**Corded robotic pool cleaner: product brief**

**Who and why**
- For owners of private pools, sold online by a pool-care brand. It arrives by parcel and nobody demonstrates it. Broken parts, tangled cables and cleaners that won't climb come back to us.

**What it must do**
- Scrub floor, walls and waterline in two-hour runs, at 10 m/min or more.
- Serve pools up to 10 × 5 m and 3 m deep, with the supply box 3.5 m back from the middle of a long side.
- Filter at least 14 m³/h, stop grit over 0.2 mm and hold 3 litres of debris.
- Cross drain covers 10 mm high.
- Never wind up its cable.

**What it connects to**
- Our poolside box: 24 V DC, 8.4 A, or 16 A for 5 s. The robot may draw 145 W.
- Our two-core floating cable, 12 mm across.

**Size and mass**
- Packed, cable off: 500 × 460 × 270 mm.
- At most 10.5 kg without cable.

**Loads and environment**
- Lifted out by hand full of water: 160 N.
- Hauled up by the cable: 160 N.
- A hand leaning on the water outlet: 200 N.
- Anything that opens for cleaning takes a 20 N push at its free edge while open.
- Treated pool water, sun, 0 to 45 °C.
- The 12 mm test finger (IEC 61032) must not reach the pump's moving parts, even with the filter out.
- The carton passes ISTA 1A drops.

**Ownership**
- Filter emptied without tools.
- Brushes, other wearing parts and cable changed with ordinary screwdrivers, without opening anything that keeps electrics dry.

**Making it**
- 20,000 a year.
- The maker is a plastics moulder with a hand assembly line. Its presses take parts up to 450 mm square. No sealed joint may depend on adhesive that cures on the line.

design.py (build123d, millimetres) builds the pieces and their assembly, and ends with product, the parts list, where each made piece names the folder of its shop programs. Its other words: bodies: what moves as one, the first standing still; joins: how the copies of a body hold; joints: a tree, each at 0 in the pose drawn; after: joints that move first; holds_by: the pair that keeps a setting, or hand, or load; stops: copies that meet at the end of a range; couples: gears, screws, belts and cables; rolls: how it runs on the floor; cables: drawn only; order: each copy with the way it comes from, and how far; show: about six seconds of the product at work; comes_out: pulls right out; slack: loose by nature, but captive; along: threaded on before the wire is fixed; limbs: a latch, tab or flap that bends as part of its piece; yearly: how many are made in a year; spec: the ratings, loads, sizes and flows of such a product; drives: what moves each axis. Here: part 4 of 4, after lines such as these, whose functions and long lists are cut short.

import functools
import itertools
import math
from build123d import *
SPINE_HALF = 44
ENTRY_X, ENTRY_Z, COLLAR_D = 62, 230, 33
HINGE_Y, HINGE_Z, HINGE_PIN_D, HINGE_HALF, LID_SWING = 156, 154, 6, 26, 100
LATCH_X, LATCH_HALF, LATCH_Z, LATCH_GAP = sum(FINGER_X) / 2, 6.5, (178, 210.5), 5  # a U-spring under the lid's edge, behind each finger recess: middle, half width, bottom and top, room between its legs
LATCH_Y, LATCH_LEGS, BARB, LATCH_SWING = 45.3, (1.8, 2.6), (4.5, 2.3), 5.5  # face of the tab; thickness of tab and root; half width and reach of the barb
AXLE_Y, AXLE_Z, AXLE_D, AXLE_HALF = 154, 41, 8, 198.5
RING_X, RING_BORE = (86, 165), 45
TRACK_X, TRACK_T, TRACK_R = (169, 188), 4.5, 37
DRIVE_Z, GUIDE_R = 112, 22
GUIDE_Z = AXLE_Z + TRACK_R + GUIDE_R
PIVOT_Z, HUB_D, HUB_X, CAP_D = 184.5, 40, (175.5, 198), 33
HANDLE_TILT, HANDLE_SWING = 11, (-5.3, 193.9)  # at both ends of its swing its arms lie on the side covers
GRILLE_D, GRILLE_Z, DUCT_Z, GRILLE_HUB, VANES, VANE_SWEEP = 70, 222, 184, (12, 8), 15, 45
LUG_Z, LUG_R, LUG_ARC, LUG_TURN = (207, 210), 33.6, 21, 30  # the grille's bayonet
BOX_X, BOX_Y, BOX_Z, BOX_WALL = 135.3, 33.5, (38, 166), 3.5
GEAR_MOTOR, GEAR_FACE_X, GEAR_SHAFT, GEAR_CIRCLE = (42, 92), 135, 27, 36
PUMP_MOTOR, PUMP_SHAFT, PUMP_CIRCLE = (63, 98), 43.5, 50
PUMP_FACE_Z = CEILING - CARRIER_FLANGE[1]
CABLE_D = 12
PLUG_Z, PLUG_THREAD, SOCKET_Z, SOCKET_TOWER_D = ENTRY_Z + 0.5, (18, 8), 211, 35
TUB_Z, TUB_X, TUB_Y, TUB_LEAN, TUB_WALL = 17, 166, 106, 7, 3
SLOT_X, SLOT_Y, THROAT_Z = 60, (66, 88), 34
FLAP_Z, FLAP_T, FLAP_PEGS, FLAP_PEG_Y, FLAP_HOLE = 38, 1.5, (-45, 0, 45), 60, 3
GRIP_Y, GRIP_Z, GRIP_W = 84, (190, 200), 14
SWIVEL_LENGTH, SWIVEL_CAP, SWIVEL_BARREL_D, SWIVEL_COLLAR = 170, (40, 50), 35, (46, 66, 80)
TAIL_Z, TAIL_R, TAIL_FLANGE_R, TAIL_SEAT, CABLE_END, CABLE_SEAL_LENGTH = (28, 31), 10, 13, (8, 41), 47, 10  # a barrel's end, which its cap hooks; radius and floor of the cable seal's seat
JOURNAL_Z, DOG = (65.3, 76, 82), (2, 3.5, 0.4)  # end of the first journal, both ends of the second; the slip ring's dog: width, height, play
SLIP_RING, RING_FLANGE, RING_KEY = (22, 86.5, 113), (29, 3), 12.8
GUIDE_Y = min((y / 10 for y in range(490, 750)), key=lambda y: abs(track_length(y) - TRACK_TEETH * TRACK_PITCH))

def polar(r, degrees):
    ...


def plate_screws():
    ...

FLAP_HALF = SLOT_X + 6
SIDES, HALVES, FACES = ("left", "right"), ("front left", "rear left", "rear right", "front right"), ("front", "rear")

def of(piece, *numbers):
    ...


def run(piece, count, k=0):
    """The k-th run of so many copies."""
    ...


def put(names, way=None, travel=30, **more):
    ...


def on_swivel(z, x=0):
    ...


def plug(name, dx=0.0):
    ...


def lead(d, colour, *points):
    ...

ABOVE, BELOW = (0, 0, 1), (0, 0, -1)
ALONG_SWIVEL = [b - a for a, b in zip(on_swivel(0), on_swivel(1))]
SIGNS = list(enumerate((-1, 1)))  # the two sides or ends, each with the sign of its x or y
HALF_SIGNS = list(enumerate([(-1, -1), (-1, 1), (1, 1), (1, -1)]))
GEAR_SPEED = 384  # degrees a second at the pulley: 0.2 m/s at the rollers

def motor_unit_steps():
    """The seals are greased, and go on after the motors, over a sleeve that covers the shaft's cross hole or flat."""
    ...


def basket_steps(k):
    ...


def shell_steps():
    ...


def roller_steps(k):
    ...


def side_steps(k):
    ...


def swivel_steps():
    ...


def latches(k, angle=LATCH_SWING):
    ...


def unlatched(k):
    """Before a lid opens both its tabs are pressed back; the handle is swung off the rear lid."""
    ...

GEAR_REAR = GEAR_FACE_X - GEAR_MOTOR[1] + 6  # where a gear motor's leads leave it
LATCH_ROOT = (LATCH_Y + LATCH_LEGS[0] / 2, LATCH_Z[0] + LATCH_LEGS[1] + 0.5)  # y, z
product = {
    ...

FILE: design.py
    "joins": [
        *([seal, "Motor box-1", "press"] for seal in of("Lip seal", 1, 2, 4, 5)), *([seal, "Seal carrier-1", "press"] for seal in of("Lip seal", 3, 6)),
        ["Desiccant bag-1", "Box cover-1", "glue"], ["Strain relief-1", "Supply plug-1", "snap"], ["Outlet grille-1", "Upper shell-1", "snap"], ["Handle float-1", "Handle bottom-1", "press"],
        *([f"{a}-{n}", b.format(n), how] for n in (1, 2) for a, b, how in (
            ("Drain flap", "Bottom plate-1", "snap"), ("Float", "Upper shell-1", "press"), ("Intake flap", "Filter basket-{}", "press"), ("Basket handle", "Filter basket-{}", "weld"),
            ("Cross pin", "Gear motor shaft-{}", "press"), ("Drive bushing", "Chassis-1", "press"), ("Snap ring", "Drive pin-{}", "snap"), ("Axle", "Chassis-1", "snap"))),
        ["Pivot cap-1", "Left hub-1", "snap"], ["Pivot cap-2", "Right hub-1", "snap"],
        *([f"{a}-{n}", b.format(n, (n + 1) // 2), how] for n in (1, 2, 3, 4) for a, b, how in (
            ("Roller bush", "Roller tube-{0}", "press"), ("Track wheel", "Roller tube-{0}", "snap"), ("Climbing ring", "Roller tube-{0}", "press"),
            ("Bearing outer ring", "Guide wheel-{0}", "snap"), ("Screw plug", "Side cover-{1}", "press"), ("Corner bumper", "Side cover-{1}", "snap"))),
        *([f"Filter basket-{k + 1}", mesh, "overmould"] for k in (0, 1) for mesh in run("Filter mesh", 2, k)),
        *([f"Bearing outer ring-{n + 4}", f"Drive pulley-{n}", "snap"] for n in (1, 2)),
        *([brush, f"Roller tube-{k + 1}", "press"] for k in range(4) for brush in run("Brush segment", 3, k)),
        ["Swivel collar-1", "Swivel housing-1", "snap"], ["Slip ring case-1", "Swivel housing-1", "press"], ["Swivel lip seal-1", "Swivel bulkhead-1", "press"],
        ["Cable seal-1", "Swivel rotor-1", "press"], ["Cable seal-2", "Swivel housing-1", "press"],
    ],
    "joints": [
        *({"name": f"{SIDES[k]} drive", "type": "hinge", "on": "frame", "moves": f"{SIDES[k]} pulley", "at": [s * sum(TRACK_X) / 2, 0, DRIVE_Z], "axis": [1, 0, 0]} for k, s in SIGNS),
        *({"name": f"{HALVES[k]} guide", "type": "hinge", "on": "frame", "moves": f"{HALVES[k]} guide", "at": [s * sum(TRACK_X) / 2, t * GUIDE_Y, GUIDE_Z], "axis": [1, 0, 0]} for k, (s, t) in HALF_SIGNS),
        *({"name": f"{HALVES[k]} roller", "type": "hinge", "on": "frame", "moves": f"{HALVES[k]} roller", "at": [s * sum(RING_X) / 2, t * AXLE_Y, AXLE_Z], "axis": [1, 0, 0]} for k, (s, t) in HALF_SIGNS),
        {"name": "pump", "type": "hinge", "on": "frame", "moves": "impeller", "at": [0, 0, PUMP_FACE_Z], "axis": [0, 0, 1]},
        {"name": "handle", "type": "hinge", "on": "frame", "moves": "handle", "at": [0, 0, PIVOT_Z], "axis": [1, 0, 0], "range": list(HANDLE_SWING), "holds_by": "posed"},  # in water its float stands it up; in air it lies down on its stop
        *({"name": f"{FACES[k]} lid", "type": "hinge", "on": "frame", "moves": f"{FACES[k]} lid", "at": [0, s * HINGE_Y, HINGE_Z], "axis": [-s, 0, 0], "range": [0, LID_SWING],
           "after": unlatched(k), "holds_by": "hand"} for k, s in SIGNS),  # shut, its two latches hold it; open, it leans on its stop
        *({"name": f"{FACES[k]} basket", "type": "slide", "on": "frame", "moves": f"{FACES[k]} basket", "at": [0, s * GRIP_Y, GRIP_Z[0]], "axis": [0, 0, 1], "range": [0, 220],
           "after": {**unlatched(k), f"{FACES[k]} lid": LID_SWING}, "comes_out": True, "holds_by": "hand"} for k, s in SIGNS),
        # the swivel floats on its cable, which bends along its whole length
        {"name": "cable sway", "type": "ball", "on": "frame", "moves": "swivel rotor", "at": on_swivel(0), "axis": ALONG_SWIVEL, "slack": True},
        {"name": "swivel", "type": "hinge", "on": "swivel rotor", "moves": "swivel housing", "at": on_swivel(SWIVEL_COLLAR[1]), "axis": ALONG_SWIVEL},
    ],
    "limbs": [
        *({"name": f"{FACES[k]} {SIDES[j]} latch", "of": f"Lid latch-{2 * k + 1 + (s != t)}", "box": [[-LATCH_HALF - 0.5, SPINE_HALF - 2, LATCH_ROOT[1]], [LATCH_HALF + 0.5, LATCH_ROOT[0] + 2.5, LATCH_Z[1] + 0.5]],
           "at": [t * LATCH_X, s * LATCH_ROOT[0], LATCH_ROOT[1]], "axis": [-s, 0, 0], "range": [0, LATCH_SWING]} for k, s in SIGNS for j, t in SIGNS),
        *({"name": f"{FACES[k]} flap", "of": f"Intake flap-{k + 1}", "box": [[-FLAP_HALF - 1, 4, -1], [FLAP_HALF + 1, 40, FLAP_T + 1]], "at": [0, s * (FLAP_PEG_Y + 4), FLAP_Z + FLAP_T], "axis": [s, 0, 0], "range": [0, 60]} for k, s in SIGNS),
    ],
    "stops": [{"joint": "handle", "at": at, "between": [shell, "Side cover-2"]} for at, shell in zip(HANDLE_SWING, ("Handle bottom-1", "Handle top-1"))]
    + [{"joint": f"{FACES[k]} lid", "at": LID_SWING, "between": [f"Hinge arm-{k + 1}", "Upper shell-1"]} for k, s in SIGNS],
    "couples": [
        *({"follows": f"{HALVES[k]} roller", "drive": f"{SIDES[k // 2]} drive", "between": [f"Track wheel-{k + 1}", f"Drive pulley-{k // 2 + 1}"], "belt": f"Track-{k // 2 + 1}"} for k in range(4)),
        *({"follows": f"{HALVES[k]} guide", "drive": f"{SIDES[k // 2]} drive", "between": [f"Guide wheel-{k + 1}", f"Drive pulley-{k // 2 + 1}"], "belt": f"Track-{k // 2 + 1}", "crossed": True} for k in range(4)),
    ],
    "drives": [
        *({"joint": f"{SIDES[k]} drive", "by": [f"Gear motor-{k + 1}", f"Gear motor shaft-{k + 1}"], "rated": 1.8, "peak": 4.5, "speed": GEAR_SPEED} for k, s in SIGNS),
        {"joint": "pump", "by": ["Pump motor-1", "Pump motor shaft-1"], "rated": 0.25, "peak": 0.6, "speed": 2800 * 6},
    ],
    "rolls": {"along": [0, -1, 0], "wheels": [[f"{HALVES[k]} roller", f"Climbing ring-{k + 1}"] for k in range(4)], "driven_by": "rear left roller"},
    # Supply: 24 V DC, 8.4 A, and 16 A for 5 s, from the poolside box, whose button stops everything; floating cable, slip ring, plug and socket, and two leads to J1. F1, 8 A, opens within those 5 s on a short.
    # The robot runs on 6.05 A. The pump starts before the drives, and U9 chops its draw at 10 A; a drive that reaches its limit is stopped or reversed within a second, so 8.6 A is brief. If the rollers spin free, it stops the jet and backs off.
    # The floating cable is 15 m long; its first 1.2 m are drawn, and the leads in the motor box without their slack
    # 24 V rail: pump motor, 4.2 A and 10 A at its limit, from MOSFET Q1 by plug J2 and two leads; gear motors, 0.9 A each and 2.2 A at their limit, from bridges U5 and U6 by plugs J3 and J4.
    # 5 V rail, 30 mA, from U1: the gate driver, and both Hall encoders, which share their motors' six-core cables. 3.3 V rail, 15 mA, from U2: controller, inertial sensor and the pump's current amplifier and comparator, on the board.
    "cables": [
        {"d": CABLE_D, "finish": "#c4c8c8 plastic", "through": [["frame", [ENTRY_X, 0, PLUG_Z + PLUG_THREAD[1] + 4], ABOVE], ["frame", [ENTRY_X, 0, 330], ABOVE], ["frame", [60, 0, 484], [0.08, 0.08, 1]],
                                                              ["frame", [119, 45, 691], [0.38, 0.26, 1]], ["swivel rotor", on_swivel(0), ALONG_SWIVEL], ["swivel rotor", on_swivel(CABLE_END), ALONG_SWIVEL]]},
        {"d": CABLE_D, "finish": "#c4c8c8 plastic", "through": [["swivel housing", on_swivel(SWIVEL_LENGTH - CABLE_END), ALONG_SWIVEL], ["swivel housing", on_swivel(SWIVEL_LENGTH), ALONG_SWIVEL],
                                                              ["frame", [527, 100, 1002], [1, 0, 0.27]], ["frame", [640, 100, 1016], [1, 0, 0.03]]]},
        *({"d": 2.6, "finish": f"{colour} plastic", "through": [[body, on_swivel(z, s * 1.4), ALONG_SWIVEL] for z in span]} for s, colour in ((-1, "red"), (1, "black"))
          for body, span in (("swivel rotor", (CABLE_END, JOURNAL_Z[2] + 2 * DOG[2])), ("swivel housing", (SLIP_RING[2], SWIVEL_LENGTH - CABLE_END)))),
        *(lead(2.6, colour, ((ENTRY_X + s * 2, 0, SOCKET_Z - 10), BELOW), ((ENTRY_X + s * 2, 0, BOX_Z[1] - 10), BELOW), ((ENTRY_X + 14 + s * 2, 19, 139), (0.5, 0.7, -0.5)), ((96 + s * 2, 27, DRIVE_Z), (0.4, 0, -1)), (plug("supply", s * 2), BELOW)) for s, colour in ((-1, "red"), (1, "black"))),
        *(lead(2.6, colour, ((PUMP_MOTOR[0] / 2 - 0.3, -3 + s * 2, 69 + s * 2), (1, 0, 0)), ((90, -16 + s * 2, 72 + s * 2), (1, -0.2, 0)), (plug("pump", s * 2), BELOW)) for s, colour in ((-1, "black"), (1, "red"))),
        lead(4.5, "grey", ((GEAR_REAR, 0, DRIVE_Z - GEAR_MOTOR[0] / 2), BELOW), (plug("right drive"), BELOW)),
        lead(4.5, "grey", ((-GEAR_REAR, 0, DRIVE_Z - GEAR_MOTOR[0] / 2), BELOW), ((-20, 20, 54), (1, 0.3, 0)), ((34, 26, 60), (1, 0, 0)), (plug("left drive"), BELOW)),
    ],
    "order": [
        put("Chassis-1"),
        {"group": "motor unit", "steps": motor_unit_steps()}, put("@motor unit", ABOVE, 150), put(run("Mount screw", 4), ABOVE),
        {"group": "bottom", "steps": [put("Bottom plate-1"), put(run("Drain flap", 2), BELOW)]}, put("@bottom", BELOW, 50), put(run("Plate screw", len(plate_screws())), BELOW),
        *(step for k in (0, 1) for step in ({"group": f"{FACES[k]} basket", "steps": basket_steps(k)}, put(f"@{FACES[k]} basket", ABOVE, 200))),
        *(step for k in (0, 1) for step in ({"group": f"{FACES[k]} roller", "steps": roller_steps(k)}, put(f"@{FACES[k]} roller", BELOW, 80))),
        *side_steps(0), *side_steps(1),
        {"group": "shell", "steps": shell_steps()}, put("@shell", ABOVE, 150), put(run("Shell screw", 4), BELOW, 190),
        put("Outlet grille-1", ABOVE, 50, turn={"at": [0, 0, GRILLE_Z], "axis": list(ABOVE), "angle": -LUG_TURN}),
        put("Grille screw-1", ABOVE),
        {"group": "plug", "steps": [put("Supply plug-1"), put("Strain relief-1", ABOVE)]}, put("@plug", ABOVE),
        {"group": "swivel", "steps": swivel_steps()}, put("@swivel", ALONG_SWIVEL),
    ],
    "show": [
        {"move": {"front flap": 45, "rear flap": 45, "pump": 360}, "seconds": 0.3},
        {"move": {"left drive": 720, "right drive": 720, "pump": 2160}, "seconds": 1.9, "steady": True},
        {"move": {"left drive": 0, "right drive": 0, "pump": 4320, "swivel": 180}, "seconds": 1.9, "steady": True},
        {"move": {"front flap": 0, "rear flap": 0, **latches(0)}, "seconds": 0.2},
        {"move": {"front lid": LID_SWING, "handle": 40}, "seconds": 1},
        {"move": {"front basket": 200}, "seconds": 0.7},
        {"move": {"front basket": 0}, "seconds": 0.5},
        {"move": {"front lid": 0, "handle": 0}, "seconds": 0.7},
        {"move": latches(0, 0), "seconds": 0.1},
    ],
    "spec": {
        "grams": 9200,
        # only the motor box and the swivel are sealed (IP68); all else floods
        "volts": 24, "watts": 145, "depth_m": 3, "use": "outdoor, wet", "celsius": [0, 45],
        "flows": [{"of": "water", "in": [0, s * sum(SLOT_Y) / 2, TUB_Z], "out": [0, 20, GRILLE_Z - 5], "open": {f"{FACES[k]} flap": 60}, "bore": 10} for k, s in SIGNS],
        "loads": [{"on": "Handle top-1", "newtons": 160, "way": [0, *polar(1, HANDLE_TILT)]},  # lifting it out full of water
                  {"on": "Supply plug-1", "newtons": 160, "way": list(ABOVE)},  # hauling it up by its cable
                  {"on": "Outlet grille-1", "newtons": 200, "way": list(BELOW), "at": [0, GRILLE_HUB[1] / 2 + 1, GRILLE_Z]}],  # a hand that leans on it
    },
}
